Visit to a radio-control brand that sells under its own name and has its products made under contract. Their aerobatic pilots want a low-profile brushless servo for control surfaces in thin wings and tails, where a full-height servo won't fit.

**Output.** 1.57 N m at stall and 60° in 0.06 s, both at 7.4 V. It must hold 0.4 N m continuously, and a stall may last two seconds. The shortest horn has a 10 mm arm. Pilots want at least 80° either side of neutral under power. With the power off they turn the horn by hand until it stops, and that mustn't harm anything. Free play at the rod, on that 10 mm horn, is to be no more than 0.1 mm.

**Fit.** Standard tray opening, 41.5 x 22 mm. Grommet slots 4.3 mm wide on 48.5 x 10 mm centres. The output takes the usual horns for a 6 mm, 25-tooth spline (5.9 mm over the tips), held by an M3 x 8 screw through a 2 mm web. From base to top of spline, 35 mm at most. Mass with lead, 55 g at most.

**Supply.** Two-cell pack, 5.0 to 8.4 V, with the usual three-wire lead and three-pole plug at 2.54 mm. Pulse signal from the receiver.

**Use.** Dry-weather flying, so no waterproofing is asked for. Petrol engines shake the airframe hard.

**Volume and price.** 20,000 a year. It's a premium product: buyers pay for precision and speed, but the brand compares quotes, so cost still counts.

**Maker.** A contract manufacturer of small drives and precision goods. It has plastic, rubber and metal moulding, die casting, stamping, CNC milling, automatic lathes, gear cutting, grinding, heat treatment, plating and electronics assembly, in house or at regular suppliers. Motors, bearings, sensors and screws come from catalogues.

# The design

Heights are in mm above the servo's base. x runs from the middle of the case toward the lead.

## What stall does to a small gearbox

1. **Load cases.** 1.57 N m on a 10 mm horn is 157 N at the rod. I take the rod to pull 2.9 mm above the case top, at a height of 29.8. The other cases are 0.4 N m for good, and a horn forced round by hand.

2. **Motor and ratio.** I choose a bought 16 x 11 brushless motor with Hall sensors, in a fast winding: 32,000 rpm at 7.4 V and 14.2 mN m at 6.45 A. At 154.5 : 1 it gives 32,000 / 154.5 = 207 rpm, or 60° in 0.048 s at full speed. Rotor and gears have about 37 g mm² of inertia at the motor, so the run-up has a time constant of 3.7 x 10⁻⁸ x 0.865 / 0.0022² = 0.0066 s. With the current limits it costs 0.007 s, which makes 0.055 s from rest and leaves 0.005 s for drag. A winding for 25,800 rpm would take 0.060 + 0.007 = 0.067 s. At 92% a mesh the torque is 14.2 x 154.5 x 0.92⁴ = 1,570 mN m, without a reserve.

## Four reductions in a tray-sized box

3. **Motor upright, under the gears.** Lying down, it would take 16 mm of height where it now takes 10.9. That makes 36.1 mm to the top of the spline, and the limit is 35.

4. **Four meshes.** Three equal ones would need 5.4 : 1 each. On a 12-tooth pinion of module 0.5, the last wheel would be 32 mm across, in a 22 mm opening. With 2.5 : 1 kept for the last, the other two would need 24 mm wheels, even at module 0.3 on 10 teeth. Four meshes of 5, 4, 3.09 and 2.5 : 1 keep every wheel under 15.6 mm.

5. **Three axes in line.** Five separate axes in a row would need 37.5 mm of centre distances and 47 mm with the end gears. So the first and third gears share a pin at x = 0.7, and the second gear turns above the motor at x = -8.3. The output is at x = 11.2.

6. **A hat for the second wheel.** Its lower bush has to sit above the motor pinion. A flat wheel on top of that bush would start at 18.3 and make the stack 3.3 mm taller, nearly all the room left. Instead, a turret carries the bush, and a hat-shaped wheel drops over it and brings its teeth down to 15.0.

## Teeth that grow with the force

7. **Modules.** Tangential force at stall rises from 14.2 / 1.5 = 9 N through 36 and 109 N to 684 / 3 = 228 N. The modules follow: 0.3, 0.3, 0.4 and 0.5. Pinions are shifted out and wheels in by the same amount, which nearly removes undercut on 10 to 12 teeth.

8. **Materials.** The first wheel is brass on a 30 HRC steel pinion. The next three pinions and the third wheel are case-hardened 16MnCr5 at 58 HRC. The second wheel is 42CrMo4 at 42 HRC, and the output gear is 420 stainless steel. I estimate flank pressures near 1,800 MPa in the two slow meshes at stall; their life is to be tested.

9. **Joining pinion to wheel.** Each compound gear's pinion has its teeth turned down and pressed into a matching broached hole. The teeth carry the torque, so it doesn't rest on friction.

10. **Free play.** The teeth are cut 0.01 thin, but the first wheel's 0.05 and the second's 0.02, so that they run free wherever motor and top case settle; the gears after them divide that play. Over all meshes it comes to 0.27° at the horn. The pin is ground to 1.995 and the second gear's journals to 1.99, in 2 H7 bronze bores; the first pinion's own bore is 2.03. I estimate 0.23° from these and the bearings' seats, so 0.5° in all.

## Holding the output against the rod

11. **Two ball bearings, one inside the gear.** The upper one, 6 x 13 x 3.5, sits in the roof. The lower one, 5 x 11 x 3, sits within the output gear, on a hollow peg of the middle case. Under the gear, it would lift the wheel by at least 1.4 mm. Their centres are 7.75 apart, and the tooth force is 1.57 / 7.05 mm = 223 N. With the rod in the worst direction for each:
   - upper: (157 x 13.3 + 223 x 1.9) / 7.75 = 324 N, rated 442 N static;
   - lower: (157 x 5.55 + 223 x 5.85) / 7.75 = 281 N, rated 282 N.

12. **The peg.** At its foot it sees 280 N x 1.5 mm / 12 mm³ = 35 MPa, with the sharp corner there left out. Whether glass-filled nylon carries that when warm, damp and loaded over and over isn't shown; it has to be worked out before release, and the corner may need a radius. Struts 1.5 thick tie its pedestal into the gear floor.

13. **Sensor and stops.** A potentiometer below the peg reads the output through it. Its shaft has two flats, held by sliding acetal jaws, so it takes hardly any thrust or side load. It covers 220°. The controller uses ±90°, and a lug on the gear meets blocks in the top case at ±100°, before the sensor's end. Stall torque would press the nylon there with about 90 MPa, so the controller must never drive into the stops.

## A light case that keeps the axes true

14. **Nylon, in three parts.** The case is moulded in PA6-GF30 with 1.1 walls and weighs an estimated 10 g. The same walls in aluminium would weigh about 20 g and bring the servo to 58 g. The middle case holds the motor, sensor and lower seats, the top case the upper seats and tabs, and the cover closes the board's room. A spigot 1.8 high, with 0.05 a side, lines up top and middle.

15. **Tabs.** A rod pulling across the case puts 157 x 12.1 / 10 / 2 = 95 N on each slot. Over a 4 mm arm, that is about 50 MPa at the root of a 2.2 tab, which has 1 mm fillets. I still have to set that against the nylon's fatigue strength.

## Six amps without a loose wire

16. **Board and lead.** The board lies under the motor and potentiometer, soldered to their pins. Its parts are to stand on top, beside the motor; they aren't in the model yet. A 5 milliohm shunt lets the controller limit the winding's current to 6.7 A, also at 8.4 V, and the draw from the pack to the chosen plug's peak rating of 6 A. Stall at 1.57 N m draws 36 W / 7.4 V = 4.9 A, so a stall at 7.4 V stays under the second limit; the run-up and heavily loaded moves meet it. After two seconds of stall the controller falls back to 1.65 A, which heats the winding with 1.65² x 0.865 = 2.4 W. All these limits are firmware, still to be written. A rubber boot, squeezed between cover and middle case, grips the lead. No wire crosses a moving joint.

## Making it at 20,000 a year

- **Case parts:** injection-moulded in two-plate tools without slides; hence 0.5° of draft, and a turret window that the core forms. Seats are held to JS11 by tuning the moulds.
- **Output gear:** metal-injection-moulded with spline, lug and pocket, then turned, tapped, hobbed, hardened and ground at the bearing seats.
- **Other gears:** turned from bar and hobbed; wheels are broached.
- **Pin:** headed from wire, hardened and ground.
- **Bushes:** turned and reamed bronze.
- **Coupling and boot:** moulded in acetal and NBR.
- **Control board:** FR4, 0.8 thick, with its parts placed and reflowed on one side.
- **Bought:** motor, potentiometer, ball bearings, screws, and the lead with its plug.

## Assembly and service

1. Press two bushes into the middle case. Slide the first gear in from the side, under the turret's roof, and push the long pin through it. Press on the lower bearing by its inner ring.
2. Press the pinion onto the motor, with an anvil under the shaft's far end. Fit the motor from below and drive its two screws, which have a locking patch, from above. Then screw in the potentiometer from below.
3. Push on the board, with lead and boot already attached, and solder the pins.
4. Grease and fit the second gear, the output gear at mid-travel, then the third gear.
5. Fit the top case with its bushes and bearing, then the cover. Drive four 2 x 20 screws from below; each has 5.4 mm of thread in the top case.

For service, the same four screws free the top case, and the third, output and second gears lift out. Changing the motor means unsoldering the board.

## Check against the brief

| Target | Verdict |
|---|---|
| 1.57 N m at stall | To be tested: reached only if each mesh gives 92% |
| 60° in 0.06 s | To be tested: 0.048 + 0.007 = 0.055 s from rest until the horn passes 60°, with drag left out |
| 0.4 N m continuous | To be tested in a closed wing |
| Stall for two seconds | To be tested: 6.45² x 0.865 = 36 W in the winding |
| ±80° under power | To be tested with the firmware: ±90° is planned, and the stops at ±100° leave room for it |
| Horn turned by hand | Stops at ±100°; their strength is to be tested, once the buyer has named the hand's torque and the pressure is worked out from it |
| Free play 0.1 mm | To be tested: about 0.5°, or 0.09 mm, at drawn sizes |
| Tray, slots, spline, horn screw, plug | Met: the 40.5 x 21 case has 0.5 a side, the slots are 4.3 wide on 48.5 x 10, the spline has 25 teeth and 5.9 over the tips, the screw enters 6 of 6.5 mm of thread, and the plug has 2.54 pitch. The servo goes in tilted, boot first, and needs its grommets, since the tabs' root fillets reach over the tray's edge |
| Height 35 mm | Met: 31.0 |
| Mass 55 g | Met by calculation: 48 g |
| 5.0 to 8.4 V, pulse signal | To be tested with the firmware |
| Engine vibration | To be tested |
| Cost | Not costed |

Weak spots: the lower bearing has no static reserve. A rod set higher on the horn would overload it, and so does a stall at the 6.7 A limit, with 281 x 6.7 / 6.45 = 292 N. That stays open: it needs a stronger bearing, or a 6.45 A limit and a greatest rod height agreed with the buyer. Free play depends on well-tuned moulds: 0.1 mm is 0.57°, which leaves them 0.07°, so the errors of the axes must be summed first. The potentiometer's track wears. Nothing seals the case.

design.py (build123d, millimetres) builds the pieces and their assembly, and ends with product, the parts list, where each made piece names the folder of its shop programs. Its other words: bodies: what moves as one, the first standing still; joins: how the copies of a body hold; joints: a tree, each at 0 in the pose drawn; stops: copies that meet at the end of a range; couples: gears, screws, belts and cables; cables: drawn only; order: each copy with the way it comes from, and how far; show: about six seconds of the product at work; stands: false if it is held, hung or bolted down; mounted: what a wall, door or bench holds; part_of: the larger machine; carries: the load of its use; yearly: how many are made in a year; spec: the ratings, loads, sizes and flows of such a product; drives: what moves each axis; tolerances: datums, sizes and fits that matter, by piece. Part 1 of 2:

FILE: design.py
"""Low-profile brushless aircraft servo: 1.57 N m at stall and 0.06 s for 60 degrees at 7.4 V.

The case parts have their origin in the middle of the servo's base, and the board has its own straight above that, at its underside;
round pieces have theirs on their own axis.
"""
from math import acos, cos, degrees, pi, radians, sin, tan
from typing import NamedTuple

from build123d import *


# Case, outside
LENGTH, WIDTH, HEIGHT = 40.5, 21, 26.9
LOWER_SEAM, UPPER_SEAM, SHOULDER = 4.1, 11, 24.4
CORNER, EDGE, SEAM_BREAK = 1, 0.3, 0.15
DECK_INSET, DECK_NOSE, DECK_STEP, DECK_FACET = 0.45, -17.95, 0.5, 4.6
TAB_SPAN, TAB_UNDER, TAB_THICK, TAB_ROOT = 54.5, 16.6, 2.2, 1
TAB_WIDTH, TAB_CORNER = 19.6, 1.5
MOUNT_X, MOUNT_Y, MOUNT_D, MOUNT_MOUTH = 48.5, 10, 4.3, 2.6  # standard servo tray and grommets
SCREW_INSET, RECESS_DEPTH, HEEL = 2.35, 1.4, 1.8
SCREW_X, SCREW_Y = LENGTH / 2 - SCREW_INSET, WIDTH / 2 - SCREW_INSET
TOP_PARTING = TAB_UNDER + TAB_THICK / 2

# Case, inside
WALL, FLOOR, RIB, DRAFT = 1.1, 1, 0.9, 0.5
LEAD_IN, BREAK, INNER_R, SLIP = 0.3, 0.15, 0.5, 0.05  # chamfers, inside corners and the gap at a spigot
ROOM_X, ROOM_Y = LENGTH - 2 * WALL, WIDTH - 2 * WALL
CEILING = HEIGHT - WALL
POST_R, SCREW_CLEAR, SCREW_PILOT, PILOT_FROM = 2.1, 2.2, 1.7, 16
GEAR_FLOOR, DOME_TOP, DIVIDER_FOOT, DIVIDER_X = 12.8, 14.3, 5.5, 4.7
UNDER_FLOOR = GEAR_FLOOR - WALL
TURRET_D, TURRET_BORE, TURRET_ROOF, WINDOW_X = 6, 4.2, 15.5, 1
PEDESTAL_D, PEDESTAL_TOP, BOSS_BORE, STRUT = 7.2, 14.7, 2.3, 1.5  # struts are the ribs that carry the stall load
STOP_FOOT, STOP_L, STOP_REACH, ROOF_RIB_Y, HOUSING_TIE = 20.3, 4, (5, 8), 6.5, 8
RUN_GAP = 0.3  # beside turning teeth
TONGUE_LENGTH, TONGUE_RISE, LEDGE_X, LEDGE_REACH = 2.5, 1, 9, 2.2

PRESSURE_ANGLE, BACKLASH = 20, 0.01  # each gear's teeth are cut this much thin
FIRST_BACKLASH, SECOND_BACKLASH = 0.05, 0.02  # the two fast wheels are cut thinner, so that they run free wherever motor and top case come to sit


class Gear(NamedTuple):
    """An involute spur gear; shift is in modules."""

    module: float
    teeth: int
    shift: float
    backlash: float = BACKLASH

    def radius(self, addendum):
        return self.module * (self.teeth / 2 + self.shift + addendum)

    @property
    def tip(self):
        return self.radius(1)

    @property
    def root(self):
        return self.radius(-1.25)

    @property
    def base(self):
        return self.module * self.teeth / 2 * cos(radians(PRESSURE_ANGLE))

    @property
    def flank_foot(self):
        return max(self.base, self.radius(-0.8))

    def half_tooth(self, r):
        """Half the angle that a tooth takes at radius r, in degrees."""
        rack, roll = radians(PRESSURE_ANGLE), acos(min(1, self.base / r))
        thickness = pi / 2 + 2 * self.shift * tan(rack) - self.backlash / self.module
        return degrees(thickness / self.teeth + tan(rack) - rack - tan(roll) + roll)


# Gear train, 154.5 : 1; the motor's 14.2 mN m at 92 % a mesh give 1.57 N m, and its 32,000 rpm give 207 rpm.
# Free play at the horn is half a degree, about half of it in the teeth.
MOTOR_PINION, FIRST_WHEEL = Gear(0.3, 10, 0.4), Gear(0.3, 50, -0.4, FIRST_BACKLASH)
FIRST_PINION, SECOND_WHEEL = Gear(0.3, 12, 0.4), Gear(0.3, 48, -0.4, SECOND_BACKLASH)
SECOND_PINION, THIRD_WHEEL = Gear(0.4, 11, 0.4), Gear(0.4, 34, -0.4)
THIRD_PINION, OUTPUT_WHEEL = Gear(0.5, 12, 0.5), Gear(0.5, 30, -0.5)
OUTPUT_X = 11.2
CENTRE_X = OUTPUT_X - OUTPUT_WHEEL.radius(0) - THIRD_PINION.radius(0)
MOTOR_X = CENTRE_X - FIRST_WHEEL.radius(0) - MOTOR_PINION.radius(0)

# Each gear's underside above the base, and its length; the gears rest on their bushes, and still clear each other by 0.15 when they float up
MOTOR_PINION_Z, MOTOR_PINION_L = 13.55, 1.7
FIRST_GEAR_Z, FIRST_WHEEL_L, FIRST_PINION_L = 13.7, 1, 2.75
SECOND_WHEEL_Z, SECOND_WHEEL_L, SECOND_PINION_Z, SECOND_PINION_L = 15, 1.4, 18.3, 4
THIRD_WHEEL_Z, THIRD_WHEEL_L, THIRD_PINION_Z, THIRD_PINION_L = 20.35, 1.8, 16.7, 5.6
HAT_D, HAT_BORE, HAT_DEPTH, HAT_HEIGHT, GEAR_FLOAT = 8.6, 6.8, 3.4, 5, 0.15
# Where each pinion's turned-down teeth begin and end, from its underside, and how tight they are in its wheel
STUB_PRESS = 0.02
FIRST_STUB = (0, FIRST_WHEEL_L)
SECOND_STUB = (0, SECOND_WHEEL_Z + HAT_HEIGHT - SECOND_PINION_Z)
THIRD_STUB = (THIRD_WHEEL_Z - THIRD_PINION_Z, THIRD_PINION_L)

# First and third gear turn on the long pin, the second on journals of its own, all in grease; the bronze bores are 2 H7, the pin g6 and the journals f6
RUNNING_BORE, PIN_D, PIN_FLOAT = 2, 1.995, 0.25
JOURNAL_D, JOURNAL_L = 1.99, 1.85
FIRST_BORE = 2.03  # too small to grind, so it is reamed wide enough to outlast hardening
# Bronze bushes in the case; their knurl isn't drawn
BUSH_D, BUSH_L, BUSH_PRESS, BUSH_PROUD, PIN_RELIEF_D = 3.5, 2, 0.04, 0.2, 2.4
CENTRE_BUSH_Z, TURRET_BUSH_Z = FIRST_GEAR_Z - BUSH_L, SECOND_PINION_Z - BUSH_L
ROOF_BUSH_Z = THIRD_PINION_Z + THIRD_PINION_L + GEAR_FLOAT
ROOF_BOSS_FOOT, LONG_PIN_L = ROOF_BUSH_Z + BUSH_PROUD, CEILING - PIN_FLOAT - CENTRE_BUSH_Z
# Bronze bush in the third pinion; its lower end stands out as the thrust face on the first pinion
GEAR_BUSH_D, GEAR_BUSH_PRESS, GEAR_BUSH_Z = 3, 0.02, FIRST_GEAR_Z + FIRST_PINION_L
GEAR_BUSH_L = THIRD_PINION_Z + THIRD_PINION_L - GEAR_BUSH_Z

# Output gear; the spline is the 25-tooth standard for 6 mm horns
SPLINE_TEETH, SPLINE_D, SPLINE_ROOT_D, SPLINE_TOP, SPLINE_CHAMFER = 25, 5.9, 5.3, 31, 0.5
SPLINE_FOOT, JOURNAL_LEAD = 26.8, 0.05  # the journal is plain through the roof's hole, and tapers by this much to meet the spline
HORN_THREAD, HORN_PITCH, HORN_THREAD_L, HORN_DRILL_L, DRILL_POINT = 3, 0.5, 6.5, 7.5, 0.45  # M3 x 8 horn screw through a 2 mm web
OUTPUT_Z, OUTPUT_WHEEL_Z, OUTPUT_WHEEL_L = 15.1, 16.6, 3.5
SKIRT_D, COLLAR_D, RELIEF_L, END_PLAY = 12.8, 6.5, 0.2, 0.1
TRAVEL, OVERTRAVEL = 90, 10  # the controller's range ends short of the stops, which guard the potentiometer when the horn is turned by hand
STOP_W = 3.6  # the lug is three of the wheel's teeth carried on upward, with flat outer sides
COUPLING_L, COUPLING_W, COUPLING_H, COUPLING_PRESS = 5.2, 2.9, 1.5, 0.08
JAW_L, JAW_GRIP, JAW_ROOM_D = 3.4, 0.02, 4  # the coupling's jaws slide on the potentiometer's flats with about 2 N, and without play

# Ball bearings: bore, outside, width. Stall on a 10 mm horn puts up to 325 N on the upper one and 280 N on the lower.
UPPER_BEARING, UPPER_BEARING_Z = (6, 13, 3.5), 22.5  # 618/6, static rating 442 N
LOWER_BEARING, LOWER_BEARING_Z = (5, 11, 3), 15  # 618/5, static rating 282 N
BEARING_RING, CAGE_SET = 0.8, 0.15
BEARING_PRESS, BEARING_PLAY = 0.04, 0.004  # each is pressed on or into the nylon, and is a sliding fit on the output gear, whose journal is g6
UPPER_SEAT_D, OUTPUT_JOURNAL_D = UPPER_BEARING[1] - BEARING_PRESS, UPPER_BEARING[0] - BEARING_PLAY
PEG_D, LOWER_SEAT_D = LOWER_BEARING[0] + BEARING_PRESS, LOWER_BEARING[1] + BEARING_PLAY
RELIEF_D, COUPLING_Z = LOWER_BEARING[1] - 2 * BEARING_RING, LOWER_BEARING_Z + LOWER_BEARING[2] + RELIEF_L
BOSS_TOP, WHEEL_TOP = LOWER_BEARING_Z + LOWER_BEARING[2] - END_PLAY, OUTPUT_WHEEL_Z + OUTPUT_WHEEL_L
COLLAR_TOP, LUG_TOP = UPPER_BEARING_Z - END_PLAY, UPPER_BEARING_Z - 2 * END_PLAY

# Motor; its depths count from the front face
MOTOR_D, MOTOR_L, MOTOR_FACE, MOTOR_SHAFT, MOTOR_PRESS = 16, 10.9, DOME_TOP - RIB, 1.5, 0.02
BELL_D, BELL_L, CAN_WALL, MOTOR_SCREW_Y = 12.4, 1.8, 0.3, 4.6
STATOR_BORE, STATOR_FROM, STATOR_L = 12.2, 2.6, 6
COIL_BORE, COIL_OVERHANG, AIR_GAP, MOTOR_BASE_L = 9.4, 0.3, 0.2, 1.2
PHASE_PIN_D, PHASE_PIN_R, PHASE_PIN_ANGLE = 0.8, 6, 45
HALL_PIN_D, HALL_PIN_X, HALL_PIN_PITCH, HALL_SENSOR = 0.5, -5, 1.6, (1.2, 1.6, 0.5)

# Potentiometer; its heights count from the underside of its body
POT_D, POT_L, POT_Z, POT_PILOT_D, POT_PILOT_L = 10, 4.4, 7.2, 5, 1
POT_SHAFT, POT_FLATS, POT_EAR_Y, POT_EAR_W, POT_EAR_L = 2, 1.3, 6.8, 3.4, 0.8
POT_PIN_D, POT_PIN_Y, POT_PIN_PITCH, POT_SCREW_PILOT = 0.6, 3.6, 1.5, 1.4
POT_SHAFT_L, POT_FLATS_L = 11.4, 1.7

# Screws: thread, length, head, head height
CASE_SCREW = (2, 20, 3.5, 1.3)
MOTOR_SCREW = (1.6, 3, 2.4, 0.5)
POT_SCREW = (1.7, 4.5, 3, 0.9)
TIP_ROOM = 0.6  # beyond a screw's tip

# Board; the pins' places are in the servo's frame
BOARD_L, BOARD_W, BOARD_T, BOARD_Z, BOARD_GAP, PIN_TAIL = 35, 16.7, 0.8, 1.5, 0.2, 0.3
BOARD_NOTCH_R = SCREW_INSET + RIB + BOARD_GAP
PHASE_PINS = [(MOTOR_X + PHASE_PIN_R * cos(radians(a)), PHASE_PIN_R * sin(radians(a))) for a in (PHASE_PIN_ANGLE, 0, -PHASE_PIN_ANGLE)]
HALL_PINS = [(MOTOR_X + HALL_PIN_X, k * HALL_PIN_PITCH) for k in (2, 1, 0, -1, -2)]
POT_PINS = [(OUTPUT_X + k * POT_PIN_PITCH, POT_PIN_Y) for k in (-1, 0, 1)]
HOLE_OVER_PIN, LEAD_PAD_X, LEAD_PAD_PITCH = 0.2, 15.5, 1.7

# Boot: width and height of each section
BOOT_Z, BOOT_L, BOOT_COLLAR_L = 2.9, 6.3, 1.5
BOOT_COLLAR, BOOT_ROOT, BOOT_TIP = (6.6, 4.2), (5.6, 3.1), (5.2, 2.5)
BOOT_NECK, BOOT_FLANGE, BOOT_FLANGE_L, BOOT_CORNER = (5.4, 2.8), (6.6, 3.6), 1, 0.8
BOOT_SQUEEZE = 0.3  # the case screws squeeze the neck's rubber by a sixth, and so clamp the lead

# Lead and plug; the plug is the three-pole servo standard, 2.54 pitch
CORE_D, LEAD_ROLL, LEAD_TURN_X, LEAD_TURN_Z, LEAD_SLOPE = 1.1, 25, 38, -0.6, 0.3
LEAD_TURN_R, LEAD_LOW_Z = 9, -2
PLUG, PLUG_PITCH, PLUG_KEY, PLUG_X = (14, 7.9, 2.6), 2.54, (9, 1.2, 0.8), -2


def polar(r, angle):
    return r * cos(radians(angle)), r * sin(radians(angle))


def level(z, down=False):
    """A level sketch plane, from which extrusions go up or down."""
    return Plane((0, 0, z), x_dir=(1, 0, 0), z_dir=(0, 0, -1 if down else 1))


def lean(height):
    """How far a drafted wall moves over this height."""
    return height * tan(radians(DRAFT))


def drafted(plan, start, end, angle=DRAFT):
    """A plan extruded from one height to another, narrowing on the way."""
    solids = []
    for face in plan.faces():
        with BuildPart() as solid:
            extrude(Pos(0, 0, start) * face, amount=end - start, dir=(0, 0, 1))
            draft(solid.faces().filter_by(Axis.Z, reverse=True), level(start, end < start), angle)
        solids.append(solid.part)
    return solids


def case_plan(inset=0):
    with BuildSketch() as plan:
        RectangleRounded(LENGTH - 2 * inset, WIDTH - 2 * inset, CORNER - inset / 2)
    return plan.sketch


def turned(*profile):
    """The solid that an outline of (radius, z) sweeps round the z axis."""
    with BuildPart() as solid:
        with BuildSketch(Plane.XZ):
            Polygon(*profile, align=None)
        revolve(axis=Axis.Z)
    return solid.part


def boss(d, root, end):
    """A drafted round boss, d across at its free end."""
    return turned((0, root), (d / 2 + lean(abs(end - root)), root), (d / 2, end), (0, end))


def seat(d, mouth, bottom, lead=LEAD_IN, narrowing=0):
    """A bore with a lead-in at its mouth."""
    inward = lead if bottom > mouth else -lead
    return turned((0, mouth), (d / 2 + lead, mouth), (d / 2, mouth + inward), (d / 2 - narrowing, bottom), (0, bottom))


def screw_places():
    return GridLocations(2 * SCREW_X, 2 * SCREW_Y, 2, 2)


def corners(r):
    """The four corners of the case, each rounded by r about its screw."""
    with BuildSketch() as plan:
        with GridLocations(2 * (SCREW_X + r), 2 * (SCREW_Y + r), 2, 2):
            RectangleRounded(4 * r, 4 * r, r)
    return plan.sketch


def between_posts(length, width, post_r, start, end):
    """A drafted block that narrows from start to end and spares the four screw posts."""
    with BuildSketch() as plan:
        Rectangle(length, width)
        add(corners(post_r), mode=Mode.SUBTRACT)
        if width / 2 > SCREW_Y + 2 * INNER_R:
            fillet([v for v in plan.vertices() if abs(v.X) > length / 2 - SLIP or abs(v.Y) > width / 2 - SLIP], INNER_R)
    return drafted(plan.sketch, start, end)[0]


def rounded_end(block, end):
    """A room whose far end (0 the lowest, -1 the highest) has rounded edges."""
    with BuildPart() as room:
        add(block)
        fillet(room.edges().group_by(Axis.Z)[end], EDGE)
    return room.part


def deck(inset, foot, top):
    """The raised deck with its sloped, faceted nose; with an inset, the room inside it."""
    knee = SHOULDER + DECK_STEP - inset / 2
    nose, flat = DECK_NOSE + inset, WIDTH / 2 - DECK_INSET - DECK_FACET - inset / 2
    outline = [(nose, flat), (nose, -flat), (nose + WIDTH, -flat - WIDTH), (LENGTH, 0), (nose + WIDTH, flat + WIDTH)]
    with BuildPart() as block:
        with BuildSketch(level(knee)) as plan:
            Polygon(*outline, align=None)
        extrude(plan.sketch, amount=2 * (top - knee), dir=(1, 0, 1))
        extrude(plan.sketch, amount=2 * (foot - knee))
        add(drafted(case_plan(DECK_INSET + inset), foot, top, 2 * DRAFT), mode=Mode.INTERSECT)
    return block.part


def tab():
    """The mounting tab at the lead's end, with filleted roots and two open grommet slots."""
    wall, top = LENGTH / 2 - 2 * SLIP, TAB_UNDER + TAB_THICK
    with BuildPart() as piece:
        with BuildSketch(Plane.XZ) as side:
            Polygon((wall - WALL, TAB_UNDER - 2 * TAB_ROOT), (wall, TAB_UNDER - 2 * TAB_ROOT), (wall, TAB_UNDER),
                    (TAB_SPAN / 2, TAB_UNDER), (TAB_SPAN / 2, top), (wall, top), (wall, top + 2 * TAB_ROOT),
                    (wall - WALL, top + 2 * TAB_ROOT), align=None)
            fillet(side.vertices().group_by(Axis.X)[1].sort_by(Axis.Y)[1:3], TAB_ROOT)
        extrude(amount=TAB_WIDTH / 2, both=True)
        fillet(piece.edges().filter_by(Axis.Z).group_by(Axis.X)[-1], TAB_CORNER)
        with BuildSketch(level(TAB_UNDER)):
            with Locations((MOUNT_X / 2, MOUNT_Y / 2), (MOUNT_X / 2, -MOUNT_Y / 2)):
                Circle(MOUNT_D / 2)
                Rectangle(MOUNT_D, MOUNT_MOUTH, align=(Align.MIN, Align.CENTER))
        extrude(amount=TAB_THICK, mode=Mode.SUBTRACT)
    return piece.part


def boot_notch():
    """The opening in the end wall that holds the boot's neck."""
    with BuildPart() as notch:
        with BuildSketch(Plane.YZ.offset(LENGTH / 2)):
            with Locations((0, BOOT_Z)):
                RectangleRounded(*BOOT_NECK, BOOT_CORNER / 4)
        extrude(amount=1.5 * WALL, both=True)
    return notch.part


def make_top_case():
    bore, outside, width = UPPER_BEARING
    bearing_top = UPPER_BEARING_Z + width
    with BuildPart() as case:
        # Shell, drafted both ways from the tabs
        add(drafted(case_plan(), TOP_PARTING, SHOULDER))
        add(drafted(case_plan(), TOP_PARTING, UPPER_SEAM))
        chamfer(case.edges().group_by(Axis.Z)[0], SEAM_BREAK)
        fillet(case.edges().group_by(Axis.Z)[-1], EDGE / 2)
        add(deck(0, SHOULDER, HEIGHT))
        fillet(case.edges().group_by(Axis.Z)[-1], EDGE)
        with PolarLocations(0, 2):
            add(tab())

        # Gear room, whose corners are the screw posts
        with BuildPart(mode=Mode.SUBTRACT):
            add(rounded_end(deck(WALL, SHOULDER - WALL, CEILING), -1))
            with Locations((0, 0, UPPER_SEAM)):
                Box(LENGTH, WIDTH, SHOULDER - WALL - UPPER_SEAM, align=(Align.CENTER, Align.CENTER, Align.MIN))
            add(between_posts(ROOM_X + 2 * SLIP, ROOM_Y + 2 * SLIP, POST_R, UPPER_SEAM, HEIGHT), mode=Mode.INTERSECT)
        with Locations((OUTPUT_X, 0)):
            add(boss(2 * (OUTPUT_WHEEL.tip + RUN_GAP), UPPER_SEAM, ROOF_BOSS_FOOT), mode=Mode.SUBTRACT)

        # Bearing housing, pin bosses and their ribs
        with Locations((OUTPUT_X, 0)):
            add(boss(outside + 2 * WALL, CEILING, ROOF_BOSS_FOOT))
        with Locations((CENTRE_X, 0), (MOTOR_X, 0)):
            add(boss(BUSH_D + 2 * WALL, CEILING, ROOF_BOSS_FOOT))
        with BuildSketch(mode=Mode.PRIVATE) as ribs:
            with Locations((MOTOR_X, 0)):
                Rectangle(CENTRE_X - MOTOR_X, RIB, align=(Align.MIN, Align.CENTER))
            with Locations((CENTRE_X, 0), (MOTOR_X, 0)):
                Rectangle(RIB, ROOM_Y)
            with Locations((CENTRE_X, 0)):
                Rectangle(OUTPUT_X - CENTRE_X, BUSH_D, align=(Align.MIN, Align.CENTER))
                with GridLocations(0, 2 * ROOF_RIB_Y, 1, 2):
                    Rectangle(OUTPUT_X - CENTRE_X, STRUT, align=(Align.MIN, Align.CENTER))
            with Locations((OUTPUT_X, 0)):
                Rectangle(ROOM_X / 2 + LEAD_IN - OUTPUT_X, HOUSING_TIE, align=(Align.MIN, Align.CENTER))
        add(drafted(ribs.sketch, CEILING, ROOF_BOSS_FOOT))

        # Seats for the bearing and the bushes, and the shaft's hole
        with Locations((OUTPUT_X, 0)):
            add(seat(UPPER_SEAT_D, ROOF_BOSS_FOOT, bearing_top), mode=Mode.SUBTRACT)
            add(boss(outside - 2 * BEARING_RING, bearing_top, bearing_top + 2 * SLIP), mode=Mode.SUBTRACT)
            add(boss(bore + LEAD_IN, bearing_top, HEIGHT), mode=Mode.SUBTRACT)
        with Locations((CENTRE_X, 0), (MOTOR_X, 0)):
            add(seat(BUSH_D, ROOF_BOSS_FOOT, ROOF_BUSH_Z + BUSH_L), mode=Mode.SUBTRACT)
            add(boss(PIN_RELIEF_D, ROOF_BOSS_FOOT, CEILING), mode=Mode.SUBTRACT)

        # Blocks that the output's lug meets beyond each end of the travel, strutted to the side walls
        with BuildSketch(mode=Mode.PRIVATE) as stops:
            with Locations(Location((OUTPUT_X, 0), TRAVEL + OVERTRAVEL)):
                with Locations((STOP_REACH[0], STOP_W / 2 - lean(CEILING - LUG_TOP))):
                    Rectangle(STOP_REACH[1] - STOP_REACH[0], STOP_L, align=(Align.MIN, Align.MIN))
                    Rectangle(WIDTH / 2, STRUT, align=(Align.MIN, Align.MIN))
            Rectangle(LENGTH, ROOM_Y + WALL, mode=Mode.INTERSECT)
            for x, r in ((OUTPUT_X, outside / 2), (CENTRE_X, THIRD_WHEEL.tip + RUN_GAP)):
                with Locations((x, 0)):
                    Circle(r, mode=Mode.SUBTRACT)
            mirror(about=Plane.XZ)
        add(drafted(stops.sketch, CEILING, STOP_FOOT))

        # Stepped pilot holes for the case screws
        with screw_places():
            add(boss(SCREW_CLEAR, UPPER_SEAM, PILOT_FROM), mode=Mode.SUBTRACT)
        for x, roof in ((-SCREW_X, SHOULDER), (SCREW_X, HEIGHT)):
            with Locations((x, SCREW_Y), (x, -SCREW_Y)):
                end = roof - 1.5 * WALL
                add(seat(SCREW_PILOT, PILOT_FROM, end, (SCREW_CLEAR - SCREW_PILOT) / 2, lean(end - PILOT_FROM)), mode=Mode.SUBTRACT)
    return case.part


def turret_window():
    """The motor pinion's bore in the turret, opened toward the first wheel."""
    with BuildPart() as window:
        with BuildSketch(level(MOTOR_FACE)):
            Circle(TURRET_D / 2 + LEAD_IN)
            with Locations((WINDOW_X, 0)):
                Rectangle(TURRET_D, 2 * TURRET_D, align=(Align.MIN, Align.CENTER), mode=Mode.INTERSECT)
            Circle(TURRET_BORE / 2)
        extrude(amount=TURRET_ROOF - MOTOR_FACE)
    return window.part


def motor_divider():
    """Plan of the curved wall that closes the motor's pocket, and of a rib at the can's far side."""
    r = MOTOR_D / 2 + 3 * SLIP
    with BuildSketch() as plan:
        Circle(r + WALL)
        Rectangle(2 * (DIVIDER_X + WALL), ROOM_Y + WALL)
        Circle(r, mode=Mode.SUBTRACT)
        with Locations((DIVIDER_X, 0)):
            Rectangle(WIDTH, WIDTH, align=(Align.MAX, Align.CENTER), mode=Mode.SUBTRACT)
        with Locations((-r, 0)):
            Rectangle(MOTOR_X + ROOM_X / 2 + WALL / 2 - r, WALL, align=(Align.MAX, Align.CENTER))
    return plan.sketch


def make_middle_case():
    bore, ear_top = LOWER_BEARING[0], POT_Z + POT_EAR_L
    with BuildPart() as case:
        # The band that shows
        add(drafted(case_plan(), LOWER_SEAM, UPPER_SEAM))
        chamfer(case.edges().group_by(Axis.Z)[0] + case.edges().group_by(Axis.Z)[-1], SEAM_BREAK)

        # Gear floor, which is the spigot for the top case
        add(between_posts(ROOM_X, ROOM_Y, POST_R + SLIP, UPPER_SEAM, GEAR_FLOOR))
        chamfer(case.edges().group_by(Axis.Z)[-1], LEAD_IN)

        # Motor dome, cut down to the motor's face where the first wheel turns; the second gear's turret, centre boss and ribs
        with Locations((MOTOR_X, 0)):
            add(boss(BELL_D + 2 * WALL, GEAR_FLOOR, DOME_TOP))
        with Locations((CENTRE_X, 0)):
            add(boss(2 * (FIRST_WHEEL.tip + RUN_GAP), DOME_TOP, MOTOR_FACE), mode=Mode.SUBTRACT)
            add(boss(BUSH_D + 2 * WALL, GEAR_FLOOR, FIRST_GEAR_Z - BUSH_PROUD))
        with Locations((MOTOR_X, 0)):
            add(boss(TURRET_D, DOME_TOP, SECOND_PINION_Z - BUSH_PROUD))
        with BuildSketch(mode=Mode.PRIVATE) as ribs:
            with Locations((CENTRE_X, 0)):
                Rectangle(OUTPUT_X - CENTRE_X, STRUT, align=(Align.MIN, Align.CENTER))
                Rectangle(STRUT, ROOM_Y - WALL)
        add(drafted(ribs.sketch, GEAR_FLOOR, MOTOR_FACE))

        # Boss for the lower bearing, on three struts; its pedestal is flat where the first wheel passes
        with BuildSketch(mode=Mode.PRIVATE) as struts:
            with Locations((OUTPUT_X, 0)):
                Rectangle(STRUT, ROOM_Y - WALL)
                Rectangle((ROOM_X - WALL) / 2 - OUTPUT_X, STRUT, align=(Align.MIN, Align.CENTER))
        add(drafted(struts.sketch, GEAR_FLOOR, PEDESTAL_TOP))
        with Locations((OUTPUT_X, 0)):
            shoulder, peg = bore / 2 + BEARING_RING, PEG_D / 2
            add(boss(PEDESTAL_D, GEAR_FLOOR, PEDESTAL_TOP))
            add(turned((0, PEDESTAL_TOP), (shoulder, PEDESTAL_TOP), (shoulder, LOWER_BEARING_Z), (peg, LOWER_BEARING_Z),
                       (peg, BOSS_TOP - LEAD_IN), (peg - LEAD_IN, BOSS_TOP), (0, BOSS_TOP)))
        with Locations((OUTPUT_X - peg - SLIP, 0, MOTOR_FACE)):
            Box(2 * WALL, PEDESTAL_D, LOWER_BEARING_Z - MOTOR_FACE, align=(Align.MAX, Align.CENTER, Align.MIN), mode=Mode.SUBTRACT)

        # Room for motor and sensor, with the divider and the potentiometer's two posts
        ledge, reach = UPPER_SEAM - FLOOR, (ROOM_Y + WALL) / 2 - POT_EAR_Y
        with BuildSketch(mode=Mode.PRIVATE) as sensor_posts:
            with Locations((OUTPUT_X, 0)):
                with PolarLocations(POT_EAR_Y, 2, 90):
                    Circle(POT_EAR_W / 2)
                    Rectangle(reach, RIB, align=(Align.MIN, Align.CENTER))
        with BuildPart(mode=Mode.SUBTRACT):
            add(rounded_end(between_posts(ROOM_X, ROOM_Y, POST_R, LOWER_SEAM, ledge), -1))
            add(between_posts(ROOM_X - 2 * WALL, ROOM_Y - 2 * WALL, POST_R + WALL, ledge, UNDER_FLOOR))
            add(drafted(sensor_posts.sketch, UNDER_FLOOR, ear_top), mode=Mode.SUBTRACT)
            with Locations((MOTOR_X, 0)):
                add(drafted(motor_divider(), UNDER_FLOOR, DIVIDER_FOOT), mode=Mode.SUBTRACT)

        # Step that the centre bush stands on, beside the motor's can
        with BuildSketch(level(CENTRE_BUSH_Z)):
            with Locations((CENTRE_X, 0)):
                Circle(BUSH_D / 2 + WALL)
            with Locations((MOTOR_X, 0)):
                Circle((MOTOR_D + WALL) / 2, mode=Mode.SUBTRACT)
        extrude(amount=-RIB)

        # Seats and holes
        with Locations((MOTOR_X, 0)):
            add(seat(BELL_D + SLIP, UNDER_FLOOR, MOTOR_FACE), mode=Mode.SUBTRACT)
            add(turret_window(), mode=Mode.SUBTRACT)
            add(seat(BUSH_D, SECOND_PINION_Z - BUSH_PROUD, TURRET_BUSH_Z), mode=Mode.SUBTRACT)
            with GridLocations(0, 2 * MOTOR_SCREW_Y, 1, 2):
                add(boss(MOTOR_SCREW[0] + 2 * SLIP, MOTOR_FACE, DOME_TOP), mode=Mode.SUBTRACT)
        with Locations((CENTRE_X, 0)):
            add(seat(BUSH_D, FIRST_GEAR_Z - BUSH_PROUD, CENTRE_BUSH_Z), mode=Mode.SUBTRACT)
        with Locations((OUTPUT_X, 0)):
            add(seat(POT_PILOT_D + SLIP, UNDER_FLOOR, GEAR_FLOOR), mode=Mode.SUBTRACT)
            add(boss(BOSS_BORE, GEAR_FLOOR, BOSS_TOP), mode=Mode.SUBTRACT)
            with GridLocations(0, 2 * POT_EAR_Y, 1, 2):
                add(seat(POT_SCREW_PILOT, ear_top, POT_Z + POT_SCREW[1] + TIP_ROOM, BREAK), mode=Mode.SUBTRACT)
        with screw_places():
            add(boss(SCREW_CLEAR, LOWER_SEAM, UPPER_SEAM), mode=Mode.SUBTRACT)
        add(boot_notch(), mode=Mode.SUBTRACT)
    return case.part


def make_bottom_cover():
    with BuildPart() as cover:
        # Tray, with a chamfered heel at the motor's end
        add(drafted(case_plan(), LOWER_SEAM, 0))
        chamfer(cover.edges().group_by(Axis.Z)[-1], SEAM_BREAK)
        fillet(cover.edges().group_by(Axis.Z)[0], EDGE)
        heel = Plane((-LENGTH / 2, 0, HEEL), z_dir=(1, 0, 1))
        split(bisect_by=heel, keep=Keep.TOP)

        # Recesses for the screw heads
        with BuildSketch():
            add(corners(SCREW_INSET))
        extrude(amount=RECESS_DEPTH, mode=Mode.SUBTRACT)

        # Room for the board
        pad_top = RECESS_DEPTH + FLOOR
        with BuildPart(mode=Mode.SUBTRACT):
            add(rounded_end(between_posts(ROOM_X, ROOM_Y, POST_R, LOWER_SEAM, FLOOR), 0))
            with BuildSketch():
                add(corners(SCREW_INSET + RIB))
            extrude(amount=pad_top, mode=Mode.SUBTRACT)
            split(bisect_by=heel.offset(WALL), keep=Keep.TOP)

        # Ledges that catch the board in a knock, and tongues that find the middle case's corners
        with Locations((0, 0, FLOOR)):
            with GridLocations(2 * LEDGE_X, ROOM_Y - LEDGE_REACH, 2, 2):
                Box(RIB, LEDGE_REACH, BOARD_Z - BOARD_GAP - FLOOR, align=(Align.CENTER, Align.CENTER, Align.MIN))
        with BuildPart() as tongues:
            tongue_x = 2 * (SCREW_X - POST_R - SLIP) - TONGUE_LENGTH
            with BuildSketch(level(FLOOR)):
                # Each tongue's foot runs on into its screw post
                with GridLocations(tongue_x + INNER_R, ROOM_Y - RIB + WALL / 2, 2, 2):
                    Rectangle(TONGUE_LENGTH + INNER_R, RIB + WALL / 2)
            extrude(amount=LOWER_SEAM - FLOOR)
            with BuildSketch(level(LOWER_SEAM)) as tips:
                with GridLocations(tongue_x, ROOM_Y - RIB - SLIP, 2, 2):
                    Rectangle(TONGUE_LENGTH, RIB - SLIP)
                fillet(tips.vertices().group_by(lambda v: abs(v.X) + abs(v.Y))[-1], INNER_R)
            extrude(amount=TONGUE_RISE)
            chamfer(tongues.edges().group_by(Axis.Z)[-1], LEAD_IN)
            with BuildSketch():
                add(corners(SCREW_INSET))
            extrude(amount=RECESS_DEPTH, mode=Mode.SUBTRACT)

        with screw_places():
            add(boss(SCREW_CLEAR, LOWER_SEAM, RECESS_DEPTH), mode=Mode.SUBTRACT)
        add(boot_notch(), mode=Mode.SUBTRACT)
    return cover.part


def make_boot():
    """Origin: where the lead passes the case's outer face; it points along +x."""
    with BuildPart() as boot:
        with BuildSketch(Plane.YZ):
            RectangleRounded(*BOOT_COLLAR, BOOT_CORNER)
        extrude(amount=BOOT_COLLAR_L)
        fillet(boot.edges().group_by(Axis.X)[-1], EDGE)
        for x, section in ((BOOT_COLLAR_L, BOOT_ROOT), (BOOT_L, BOOT_TIP)):
            with BuildSketch(Plane.YZ.offset(x)):
                RectangleRounded(*section, BOOT_CORNER)
        loft(ruled=True)
        # Neck and inner flange
        with BuildSketch(Plane.YZ):
            RectangleRounded(*(size + BOOT_SQUEEZE for size in BOOT_NECK), BOOT_CORNER / 4 + BOOT_SQUEEZE / 2)
        extrude(amount=-WALL - SLIP)
        with BuildSketch(Plane.YZ.offset(-WALL - SLIP)):
            RectangleRounded(*BOOT_FLANGE, BOOT_CORNER)
        extrude(amount=-BOOT_FLANGE_L)
        with BuildSketch(Plane.YZ):
            SlotOverall(3 * CORE_D, CORE_D)
        extrude(amount=BOOT_L, both=True, mode=Mode.SUBTRACT)
    return boot.part


def toothed(gear):
    """A gear's outline, with round roots and one tooth on +x."""
    pitch = 360 / gear.teeth
    radii = [gear.flank_foot + (gear.tip - gear.flank_foot) * step for step in (0, 0.1, 0.35, 0.65, 1)]
    rising = [polar(r, -gear.half_tooth(r)) for r in radii]
    falling = [polar(r, gear.half_tooth(r)) for r in reversed(radii)]
    with BuildLine() as tooth:
        Spline(*rising)
        ThreePointArc(rising[-1], (gear.tip, 0), falling[0])
        Spline(*falling)
        ThreePointArc(falling[-1], polar(gear.root, pitch / 2), polar(radii[0], pitch - gear.half_tooth(radii[0])))
    return Face(Wire([edge.rotate(Axis.Z, k * pitch) for k in range(gear.teeth) for edge in tooth.edges()]))


def stub_hole(pinion):
    """Corners of the broached hole that takes a pinion's turned-down teeth, tight on their crests and flanks."""
    pitch, foot, crest = 360 / pinion.teeth, pinion.flank_foot, pinion.radius(0) - STUB_PRESS / 2
    flank = [(r, pinion.half_tooth(r) - degrees(STUB_PRESS / 2 / r)) for r in (foot, crest)]
    side = [(pinion.radius(-1.1), flank[0][1] + pitch / 12), *flank]
    tooth = [(r, -angle) for r, angle in side] + side[::-1] + [(pinion.root, pitch / 2)]
    return [polar(r, k * pitch + angle) for k in range(pinion.teeth) for r, angle in tooth]


def pinion_blank(gear, length, stub):
    """Outline of a turned pinion, (radius, z) from its underside up the outside."""
    tip, crest, edge = gear.tip, gear.radius(0), gear.module / 2
    if stub is None:
        return [(tip - edge, 0), (tip, edge), (tip, length - edge), (tip - edge, length)]
    if stub[0] == 0:
        return [(crest - edge, 0), (crest, edge), (crest, stub[1]), (tip, stub[1]), (tip, length - edge), (tip - edge, length)]
    return [(tip - edge, 0), (tip, edge), (tip, stub[0]), (crest, stub[0]), (crest, length - edge), (crest - edge, length)]


def pinion(gear, length, bore=0, stub=None):
    with BuildPart() as piece:
        extrude(toothed(gear), amount=length, dir=(0, 0, 1))
        add(turned((bore / 2, 0), *pinion_blank(gear, length, stub), (bore / 2, length)), mode=Mode.INTERSECT)
    return piece.part


def flat_wheel(gear, length, carrier):
    with BuildPart() as piece:
        with BuildSketch():
            add(toothed(gear))
            Polygon(*stub_hole(carrier), align=None, mode=Mode.SUBTRACT)
        extrude(amount=length)
    return piece.part


def make_motor_pinion():
    return pinion(MOTOR_PINION, MOTOR_PINION_L, MOTOR_SHAFT - MOTOR_PRESS)


def make_first_pinion():
    return pinion(FIRST_PINION, FIRST_PINION_L, FIRST_BORE, FIRST_STUB)


def make_second_pinion():
    """In one piece with its two journals, which hold the hat square to its meshes."""
    with BuildPart() as shaft:
        add(pinion(SECOND_PINION, SECOND_PINION_L, stub=SECOND_STUB))
        with Locations((0, 0, -JOURNAL_L)):
            add(pin(JOURNAL_D, SECOND_PINION_L + 2 * JOURNAL_L))
    return shaft.part


def make_third_pinion():
    return pinion(THIRD_PINION, THIRD_PINION_L, GEAR_BUSH_D, THIRD_STUB)


def make_first_wheel():
    return flat_wheel(FIRST_WHEEL, FIRST_WHEEL_L, FIRST_PINION)


def make_third_wheel():
    return flat_wheel(THIRD_WHEEL, THIRD_WHEEL_L, THIRD_PINION)


def make_second_wheel():
    """The hat that covers the turret; its brim has the teeth."""
    with BuildPart() as wheel:
        extrude(toothed(SECOND_WHEEL), amount=SECOND_WHEEL_L, dir=(0, 0, 1))
        Cylinder(HAT_D / 2, HAT_HEIGHT, align=(Align.CENTER, Align.CENTER, Align.MIN))
        chamfer(wheel.edges().group_by(Axis.Z)[-1], LEAD_IN)
        add(seat(HAT_BORE, 0, HAT_DEPTH), mode=Mode.SUBTRACT)
        with BuildSketch():
            Polygon(*stub_hole(SECOND_PINION), align=None)
        extrude(amount=HAT_HEIGHT, mode=Mode.SUBTRACT)
    return wheel.part


def spline_outline():
    """Corners of the horn's spline; crest and root each take an eighth of the pitch."""
    pitch = 360 / SPLINE_TEETH
    return [polar(d / 2, (k + share) * pitch) for k in range(SPLINE_TEETH)
            for d, share in ((SPLINE_D, -1 / 16), (SPLINE_D, 1 / 16), (SPLINE_ROOT_D, 7 / 16), (SPLINE_ROOT_D, 9 / 16))]


def stop_lug(wheel):
    """The strip of a wheel's plan that goes on upward as the lug."""
    with BuildSketch() as plan:
        add(wheel)
        Rectangle(WIDTH, STOP_W, align=(Align.MIN, Align.CENTER), mode=Mode.INTERSECT)
    return plan.sketch


def coupling_pocket():
    """It holds the coupling by its two ends, and leaves the jaws free."""
    with BuildSketch() as plan:
        SlotOverall(COUPLING_L, COUPLING_W)
        Circle(JAW_ROOM_D / 2)
    return plan.sketch


def journal_profile():
    """The output's ground journal and its lead-in, (radius, z) upward."""
    r = OUTPUT_JOURNAL_D / 2
    return [(r, COLLAR_TOP), (r, SPLINE_FOOT - LEAD_IN), (r - JOURNAL_LEAD, SPLINE_FOOT)]


def make_output_gear():
    """Origin: on its axis, at the height of the servo's base."""
    spline = SPLINE_D / 2
    with BuildPart() as gear:
        # Spline
        with BuildSketch(level(SPLINE_FOOT)):
            Polygon(*spline_outline(), align=None)
        extrude(amount=SPLINE_TOP - SPLINE_FOOT)
        add(turned((spline - SPLINE_CHAMFER, SPLINE_TOP), (spline + SPLINE_CHAMFER, SPLINE_TOP),
                   (spline + SPLINE_CHAMFER, SPLINE_TOP - 2 * SPLINE_CHAMFER)), mode=Mode.SUBTRACT)
        # Skirt, wheel, collar and journal
        add(turned((0, OUTPUT_Z), (SKIRT_D / 2, OUTPUT_Z), (SKIRT_D / 2, WHEEL_TOP), (COLLAR_D / 2, WHEEL_TOP),
                   (COLLAR_D / 2, COLLAR_TOP), *journal_profile(), (0, SPLINE_FOOT)))
        with BuildSketch(level(OUTPUT_WHEEL_Z)):
            add(toothed(OUTPUT_WHEEL))
        extrude(amount=OUTPUT_WHEEL_L)
        # Stop lug
        extrude(Pos(0, 0, WHEEL_TOP) * stop_lug(toothed(OUTPUT_WHEEL)), amount=LUG_TOP - WHEEL_TOP, dir=(0, 0, 1))
        # Seat of the lower bearing and pocket of the coupling
        add(seat(LOWER_SEAT_D, OUTPUT_Z, COUPLING_Z - RELIEF_L), mode=Mode.SUBTRACT)
        with BuildSketch(level(COUPLING_Z, down=True)):
            Circle(RELIEF_D / 2)
        extrude(amount=RELIEF_L, mode=Mode.SUBTRACT)
        extrude(Pos(0, 0, COUPLING_Z) * coupling_pocket(), amount=COUPLING_H, mode=Mode.SUBTRACT)
        # Hole for the horn screw
        add(seat(HORN_THREAD, SPLINE_TOP, SPLINE_TOP - HORN_THREAD_L), mode=Mode.SUBTRACT)
        drill, bottom = (HORN_THREAD - HORN_PITCH) / 2, SPLINE_TOP - HORN_DRILL_L
        add(turned((0, SPLINE_TOP), (drill, SPLINE_TOP), (drill, bottom), (0, bottom - DRILL_POINT)), mode=Mode.SUBTRACT)
    return gear.part


def make_coupling():
    """Two springy jaws take the flats of the potentiometer's shaft, which floats between them and so bears neither thrust nor side load."""
    with BuildPart() as coupling:
        with BuildSketch():
            SlotOverall(COUPLING_L + COUPLING_PRESS, COUPLING_W + COUPLING_PRESS)
        extrude(amount=COUPLING_H)
        chamfer(coupling.edges().group_by(Axis.Z)[-1], BREAK)
        with BuildSketch():
            SlotOverall(JAW_L, POT_FLATS - JAW_GRIP)
        extrude(amount=COUPLING_H, mode=Mode.SUBTRACT)
        chamfer(coupling.faces().sort_by(Axis.Z)[0].inner_wires()[0].edges(), BREAK)
    return coupling.part


def sleeve(d, length):
    """A bush, chamfered outside at the end that is pressed in, and inside at the other."""
    with BuildPart() as bush:
        Cylinder(d / 2, length, align=(Align.CENTER, Align.CENTER, Align.MIN))
        chamfer(bush.edges().group_by(Axis.Z)[0], BREAK)
        add(seat(RUNNING_BORE, length, 0, BREAK), mode=Mode.SUBTRACT)
    return bush.part


def make_bush():
    return sleeve(BUSH_D + BUSH_PRESS, BUSH_L)


def make_gear_bush():
    return sleeve(GEAR_BUSH_D + GEAR_BUSH_PRESS, GEAR_BUSH_L)


def pin(d, length):
    with BuildPart() as piece:
        Cylinder(d / 2, length, align=(Align.CENTER, Align.CENTER, Align.MIN))
        chamfer(piece.edges().filter_by(GeomType.CIRCLE), BREAK)
    return piece.part


def make_long_pin():
    return pin(PIN_D, LONG_PIN_L)


def make_board():
    with BuildPart() as board:
        with BuildSketch():
            Rectangle(BOARD_L, BOARD_W)
            with screw_places():
                Circle(BOARD_NOTCH_R, mode=Mode.SUBTRACT)
            for places, d in ((PHASE_PINS, PHASE_PIN_D), (HALL_PINS, HALL_PIN_D), (POT_PINS, POT_PIN_D)):
                with Locations(*places):
                    Circle((d + HOLE_OVER_PIN) / 2, mode=Mode.SUBTRACT)
        extrude(amount=BOARD_T)
    return board.part


def ring(bore, outside, low, high):
    return turned((bore / 2, low), (outside / 2, low), (outside / 2, high), (bore / 2, high))


def make_inner_ring(bore, outside, width):
    return ring(bore, bore + 2 * BEARING_RING, 0, width)


def make_outer_ring(bore, outside, width):
    """With its balls and cage as one ring"""
    with BuildPart() as outer:
        add(ring(outside - 2 * BEARING_RING, outside, 0, width))
        add(ring(bore + 2 * BEARING_RING + SLIP, outside, CAGE_SET, width - CAGE_SET))
    return outer.part


def make_motor_can():
    """Origin of all the motor's parts: the middle of its front face."""
    shaft, can, bell = (MOTOR_SHAFT + SLIP) / 2, MOTOR_D / 2, BELL_D / 2
    with BuildPart() as piece:
        add(turned((shaft, 0), (bell - LEAD_IN, 0), (bell, -LEAD_IN), (bell, -BELL_L), (can - LEAD_IN, -BELL_L),
                   (can, -BELL_L - LEAD_IN), (can, -MOTOR_L), (can - CAN_WALL, -MOTOR_L),
                   (can - CAN_WALL, -BELL_L - CAN_WALL), (shaft, -BELL_L - CAN_WALL)))
        with GridLocations(0, 2 * MOTOR_SCREW_Y, 1, 2):
            Hole(MOTOR_SCREW[0] / 2, BELL_L + CAN_WALL)
    return piece.part


def make_motor_stator():
    return ring(STATOR_BORE, MOTOR_D - 2 * CAN_WALL, -STATOR_FROM - STATOR_L, -STATOR_FROM)


def make_motor_winding():
    return ring(COIL_BORE, STATOR_BORE, -STATOR_FROM - STATOR_L - COIL_OVERHANG, -STATOR_FROM + COIL_OVERHANG)


def make_motor_base():
    """With the rear bearing, three Hall sensors, and the phase and sensor pins."""
    on_board, top = BOARD_Z + BOARD_T - MOTOR_FACE, MOTOR_BASE_L - MOTOR_L
    with BuildPart() as base:
        add(ring(MOTOR_SHAFT + SLIP, MOTOR_D - 2 * CAN_WALL, on_board, top))
        with Locations((0, 0, top)):
            with PolarLocations(COIL_BORE / 2 - HALL_SENSOR[0], 3, 180):
                Box(*HALL_SENSOR, align=(Align.CENTER, Align.CENTER, Align.MIN))
        with BuildSketch(level(on_board)):
            for places, d in ((PHASE_PINS, PHASE_PIN_D), (HALL_PINS, HALL_PIN_D)):
                with Locations(*[(x - MOTOR_X, y) for x, y in places]):
                    Circle(d / 2)
        extrude(amount=-BOARD_T - PIN_TAIL)
    return base.part


def make_motor_rotor():
    """Shaft and two-pole magnet."""
    with BuildPart() as rotor:
        with Locations((0, 0, -MOTOR_L)):
            add(pin(MOTOR_SHAFT, MOTOR_L + MOTOR_PINION_Z + MOTOR_PINION_L - MOTOR_FACE))
        with BuildSketch(level(-STATOR_FROM + COIL_OVERHANG, down=True)):
            Circle(COIL_BORE / 2 - AIR_GAP)
        extrude(amount=STATOR_L + 2 * COIL_OVERHANG)
    return rotor.part


def make_pot_body():
    with BuildPart() as body:
        add(boss(POT_D, 0, POT_L))
        add(boss(POT_PILOT_D, POT_L, POT_L + POT_PILOT_L))
        with BuildSketch():
            SlotCenterToCenter(2 * POT_EAR_Y, POT_EAR_W - LEAD_IN, rotation=90)
            with GridLocations(0, 2 * POT_EAR_Y, 1, 2):
                Circle(POT_SCREW[0] / 2 + SLIP, mode=Mode.SUBTRACT)
        extrude(amount=POT_EAR_L)
        with BuildSketch():
            with Locations(*[(x - OUTPUT_X, y) for x, y in POT_PINS]):
                Circle(POT_PIN_D / 2)
        extrude(amount=BOARD_Z - PIN_TAIL - POT_Z)
        with Locations((0, 0, POT_L + POT_PILOT_L)):
            Hole((POT_SHAFT + SLIP) / 2, POT_L + POT_PILOT_L - POT_EAR_L)
    return body.part


def make_pot_shaft():
    with BuildPart() as shaft:
        with Locations((0, 0, POT_EAR_L)):
            add(pin(POT_SHAFT, POT_SHAFT_L))
        with BuildSketch(level(POT_EAR_L + POT_SHAFT_L, down=True)):
            with GridLocations(0, POT_FLATS + POT_SHAFT, 1, 2):
                Rectangle(POT_SHAFT, POT_SHAFT)
        extrude(amount=POT_FLATS_L, mode=Mode.SUBTRACT)
    return shaft.part


def make_screw(d, length, head, height):
    """A pan head screw with a cross recess; origin under the head, shank toward -z."""
    with BuildPart() as screw:
        Cylinder(head / 2, height, align=(Align.CENTER, Align.CENTER, Align.MIN))
        fillet(screw.edges().group_by(Axis.Z)[-1], 0.6 * height)
        Cylinder(d / 2, length, align=(Align.CENTER, Align.CENTER, Align.MAX))
        chamfer(screw.edges().group_by(Axis.Z)[0], d / 8)
        with BuildSketch(level(height, down=True)):
            Rectangle(0.55 * head, d / 4)
            Rectangle(d / 4, 0.55 * head)
        extrude(amount=0.7 * height, mode=Mode.SUBTRACT)
    return screw.part


def make_plug():
    """Origin: the middle of the lower edge of the face that the lead enters; it points along -x."""
    length, width, height = PLUG
    with BuildPart() as plug:
        Box(*PLUG, align=(Align.MAX, Align.CENTER, Align.MIN))
        chamfer(plug.edges().filter_by(Axis.X).group_by(Axis.Z)[-1], EDGE)
        # The key is on the signal's side
        with Locations((-length, -width / 2, 0)):
            Box(*PLUG_KEY, align=(Align.MIN, Align.MAX, Align.MIN))
        with BuildSketch(Plane.YZ.offset(-length)):
            with Locations((0, height / 2)):
                with GridLocations(PLUG_PITCH, 0, 3, 1):
                    Rectangle(CORE_D, CORE_D)
        extrude(amount=length / 2, mode=Mode.SUBTRACT)
    return plug.part


def in_mesh(angle, known, other, right):
    """The angle at which the other gear meshes with a known one; right is whichever of them lies toward +x."""
    return -angle * known.teeth / other.teeth + (180 / other.teeth if right.teeth % 2 == 0 else 0)


THIRD_ANGLE = in_mesh(0, OUTPUT_WHEEL, THIRD_PINION, OUTPUT_WHEEL)
SECOND_ANGLE = in_mesh(THIRD_ANGLE, THIRD_WHEEL, SECOND_PINION, THIRD_WHEEL)
FIRST_ANGLE = in_mesh(SECOND_ANGLE, SECOND_WHEEL, FIRST_PINION, FIRST_PINION)
MOTOR_ANGLE = in_mesh(FIRST_ANGLE, FIRST_WHEEL, MOTOR_PINION, FIRST_WHEEL)


def on_axis(x, z, angle=0):
    return Location((x, 0, z), (0, 0, angle))


def inverted(x, y, z):
    return Location((x, y, z), (180, 0, 0))

if __name__ == "__main__":
    bush, case_screw = make_bush(), make_screw(*CASE_SCREW)
    motor_screw, pot_screw = make_screw(*MOTOR_SCREW), make_screw(*POT_SCREW)
    assembly = Compound(children=[
        Location() * make_middle_case(),  # Middle case-1
        Location() * make_top_case(),  # Top case-1
        Location() * make_bottom_cover(),  # Bottom cover-1
        *[inverted(a * SCREW_X, b * SCREW_Y, RECESS_DEPTH) * case_screw for a in (-1, 1) for b in (-1, 1)],  # Case screw
        on_axis(CENTRE_X, CENTRE_BUSH_Z) * bush,  # Bush-1
        on_axis(MOTOR_X, TURRET_BUSH_Z) * bush,  # Bush-2
        inverted(CENTRE_X, 0, ROOF_BUSH_Z + BUSH_L) * bush,  # Bush-3
        inverted(MOTOR_X, 0, ROOF_BUSH_Z + BUSH_L) * bush,  # Bush-4
        on_axis(CENTRE_X, CENTRE_BUSH_Z) * make_long_pin(),  # Long pin-1
        on_axis(MOTOR_X, MOTOR_FACE) * make_motor_can(),  # Motor can-1
        on_axis(MOTOR_X, MOTOR_FACE) * make_motor_stator(),  # Motor stator-1
        on_axis(MOTOR_X, MOTOR_FACE) * make_motor_winding(),  # Motor winding-1
        on_axis(MOTOR_X, MOTOR_FACE) * make_motor_base(),  # Motor base-1
        on_axis(MOTOR_X, MOTOR_FACE) * make_motor_rotor(),  # Motor rotor-1
        *[Location((MOTOR_X, b * MOTOR_SCREW_Y, DOME_TOP)) * motor_screw for b in (-1, 1)],  # Motor screw
        on_axis(MOTOR_X, MOTOR_PINION_Z, MOTOR_ANGLE) * make_motor_pinion(),  # Motor pinion-1
        on_axis(CENTRE_X, FIRST_GEAR_Z, FIRST_ANGLE) * make_first_wheel(),  # First wheel-1
        on_axis(CENTRE_X, FIRST_GEAR_Z, FIRST_ANGLE) * make_first_pinion(),  # First pinion-1
        on_axis(MOTOR_X, SECOND_WHEEL_Z, SECOND_ANGLE) * make_second_wheel(),  # Second wheel-1
        on_axis(MOTOR_X, SECOND_PINION_Z, SECOND_ANGLE) * make_second_pinion(),  # Second pinion-1
        on_axis(CENTRE_X, THIRD_WHEEL_Z, THIRD_ANGLE) * make_third_wheel(),  # Third wheel-1
        on_axis(CENTRE_X, THIRD_PINION_Z, THIRD_ANGLE) * make_third_pinion(),  # Third pinion-1
        inverted(CENTRE_X, 0, GEAR_BUSH_Z + GEAR_BUSH_L) * make_gear_bush(),  # Gear bush-1
        on_axis(OUTPUT_X, 0) * make_output_gear(),  # Output gear-1
        on_axis(OUTPUT_X, UPPER_BEARING_Z) * make_inner_ring(*UPPER_BEARING),  # Upper bearing inner ring-1
        on_axis(OUTPUT_X, UPPER_BEARING_Z) * make_outer_ring(*UPPER_BEARING),  # Upper bearing outer ring-1
        on_axis(OUTPUT_X, LOWER_BEARING_Z) * make_inner_ring(*LOWER_BEARING),  # Lower bearing inner ring-1
        on_axis(OUTPUT_X, LOWER_BEARING_Z) * make_outer_ring(*LOWER_BEARING),  # Lower bearing outer ring-1
        on_axis(OUTPUT_X, COUPLING_Z) * make_coupling(),  # Sensor coupling-1
        on_axis(OUTPUT_X, POT_Z) * make_pot_body(),  # Potentiometer body-1
        on_axis(OUTPUT_X, POT_Z) * make_pot_shaft(),  # Potentiometer shaft-1
        *[inverted(OUTPUT_X, b * POT_EAR_Y, POT_Z) * pot_screw for b in (-1, 1)],  # Potentiometer screw
        on_axis(0, BOARD_Z) * make_board(),  # Control board-1
        on_axis(LENGTH / 2, BOOT_Z) * make_boot(),  # Cable boot-1
        Location((PLUG_X, 2 * LEAD_TURN_R, 0)) * make_plug(),  # Plug-1
    ])


def core(k, finish):
    """One core of the flat lead (k is -1, 0 or 1): from its pad through the boot, drooping, and round to the plug."""
    y, back, r = k * CORE_D, 2 * LEAD_TURN_R, LEAD_TURN_R - k * CORE_D
    rolled_y, rolled_z = polar(y, LEAD_ROLL)
    boot_in, boot_out = LENGTH / 2 - WALL - BOOT_FLANGE_L, LENGTH / 2 + BOOT_L
    way = [([LEAD_PAD_X - 1, k * (CORE_D + LEAD_PAD_PITCH) / 2, BOARD_Z + BOARD_T + CORE_D / 2], [1, 0, 0]),
           ([boot_in, y, BOOT_Z], [1, 0, 0]),
           ([boot_out, y, BOOT_Z], [1, 0, 0]),
           ([(boot_out + LEAD_TURN_X) / 2, rolled_y, (BOOT_Z + LEAD_TURN_Z) / 2 + rolled_z], [1, 0, -LEAD_SLOPE]),
           ([LEAD_TURN_X, rolled_y, LEAD_TURN_Z + rolled_z], [1, 0, -LEAD_SLOPE]),
           ([LEAD_TURN_X + r, LEAD_TURN_R, LEAD_LOW_Z], [0, 1, 0]),
           ([LEAD_TURN_X, back - y, LEAD_TURN_Z], [-1, 0, LEAD_SLOPE]),
           ([boot_out, back - y, BOOT_Z], [-1, 0, 0]),
           ([PLUG_X + PLUG[0], back - y, PLUG[2] / 2], [-1, 0, 0]),
           ([PLUG_X, back - k * PLUG_PITCH, PLUG[2] / 2], [-1, 0, 0])]
    return {"d": CORE_D, "finish": finish, "through": [["case", point, heading] for point, heading in way]}


def thread(d, pitch, length, male=True, y=0):
    return {"male": male, "d": d, "pitch": pitch, "from": [0, y, 0], "to": [0, y, -length]}


def held(grade, *rounds):
    """Seats or journals, each (x, z, diameter), that are held to a closer grade than their process usually gives."""
    return {"features": [{"at": [x, 0, z], "d": d, "size": grade} for x, z, d in rounds]}


def hinge(name, x):
    return {"name": name, "type": "hinge", "on": "case", "moves": name, "at": [x, 0, TOP_PARTING], "axis": [0, 0, 1]}


UP, DOWN = [0, 0, 1], [0, 0, -1]
CASE = {"material": "PA6-GF30", "finish": "#2b2b2e plastic"}
SEAT_GRADE = "JS11"
HARD_GEAR = {"material": "case-hardening steel 16MnCr5", "finish": "steel"}  # 58 HRC
TOUGH_GEAR = {"material": "alloy steel 42CrMo4", "finish": "steel"}
BRONZE = {"material": "phosphor bronze", "finish": "bronze"}
GREASE = "lithium PAO grease NLGI 1"  # it doesn't harm nylon or acetal; 0.2 g a servo
MOTOR = "brushless motor 16 x 11 with Hall sensors, shaft 1.5, 7.4 V, 0.865 ohm, 32000 rpm, 14.2 mN m at 6.45 A"
POT = "servo potentiometer 10 mm, 5k linear, conductive plastic, 220 degrees, flatted shaft 2"
UPPER = {"bought": f"ball bearing 618/6, open, 6 x 13 x 3.5, filled with {GREASE}", "material": "bearing steel", "finish": "steel"}
LOWER = {"bought": f"ball bearing 618/5, open, 5 x 11 x 3, filled with {GREASE}", "material": "bearing steel", "finish": "steel"}

product = {
    "name": "Low-profile brushless aircraft servo",
    "yearly": 20000,
    "pieces": {
        "Top case": {"folder": "top_case", **CASE},
        "Middle case": {"folder": "middle_case", **CASE},
        "Bottom cover": {"folder": "bottom_cover", **CASE},
        "Cable boot": {"folder": "cable_boot", "material": "rubber NBR", "finish": "black rubber"},
        "Output gear": {"folder": "output_gear", "material": "stainless steel 420", "finish": "stainless steel"},
        "Third wheel": {"folder": "third_wheel", **HARD_GEAR},
        "Third pinion": {"folder": "third_pinion", **HARD_GEAR},
        "Second wheel": {"folder": "second_wheel", **TOUGH_GEAR},  # hardened and tempered to 42 HRC
        "Second pinion": {"folder": "second_pinion", **HARD_GEAR},
        "First wheel": {"folder": "first_wheel", "material": "brass C360", "finish": "brass"},
        "First pinion": {"folder": "first_pinion", **HARD_GEAR},
        "Motor pinion": {"folder": "motor_pinion", **TOUGH_GEAR},  # as sold, 30 HRC
        "Long pin": {"folder": "long_pin", "material": "bearing steel 100Cr6", "finish": "ground steel"},
        "Bush": {"folder": "bush", **BRONZE},
        "Gear bush": {"folder": "gear_bush", **BRONZE},
        "Sensor coupling": {"folder": "sensor_coupling", "material": "acetal (POM)", "finish": "white plastic"},
        "Control board": {"folder": "control_board", "material": "FR4", "finish": "green"},
        "Motor can": {"bought": MOTOR, "material": "steel", "finish": "nickel", "grams": 3.3,
                      "threads": [thread(MOTOR_SCREW[0], 0.35, BELL_L + CAN_WALL, False, b * MOTOR_SCREW_Y) for b in (-1, 1)]},
        "Motor stator": {"bought": MOTOR, "material": "silicon steel", "finish": "blackened steel", "grams": 3.2},
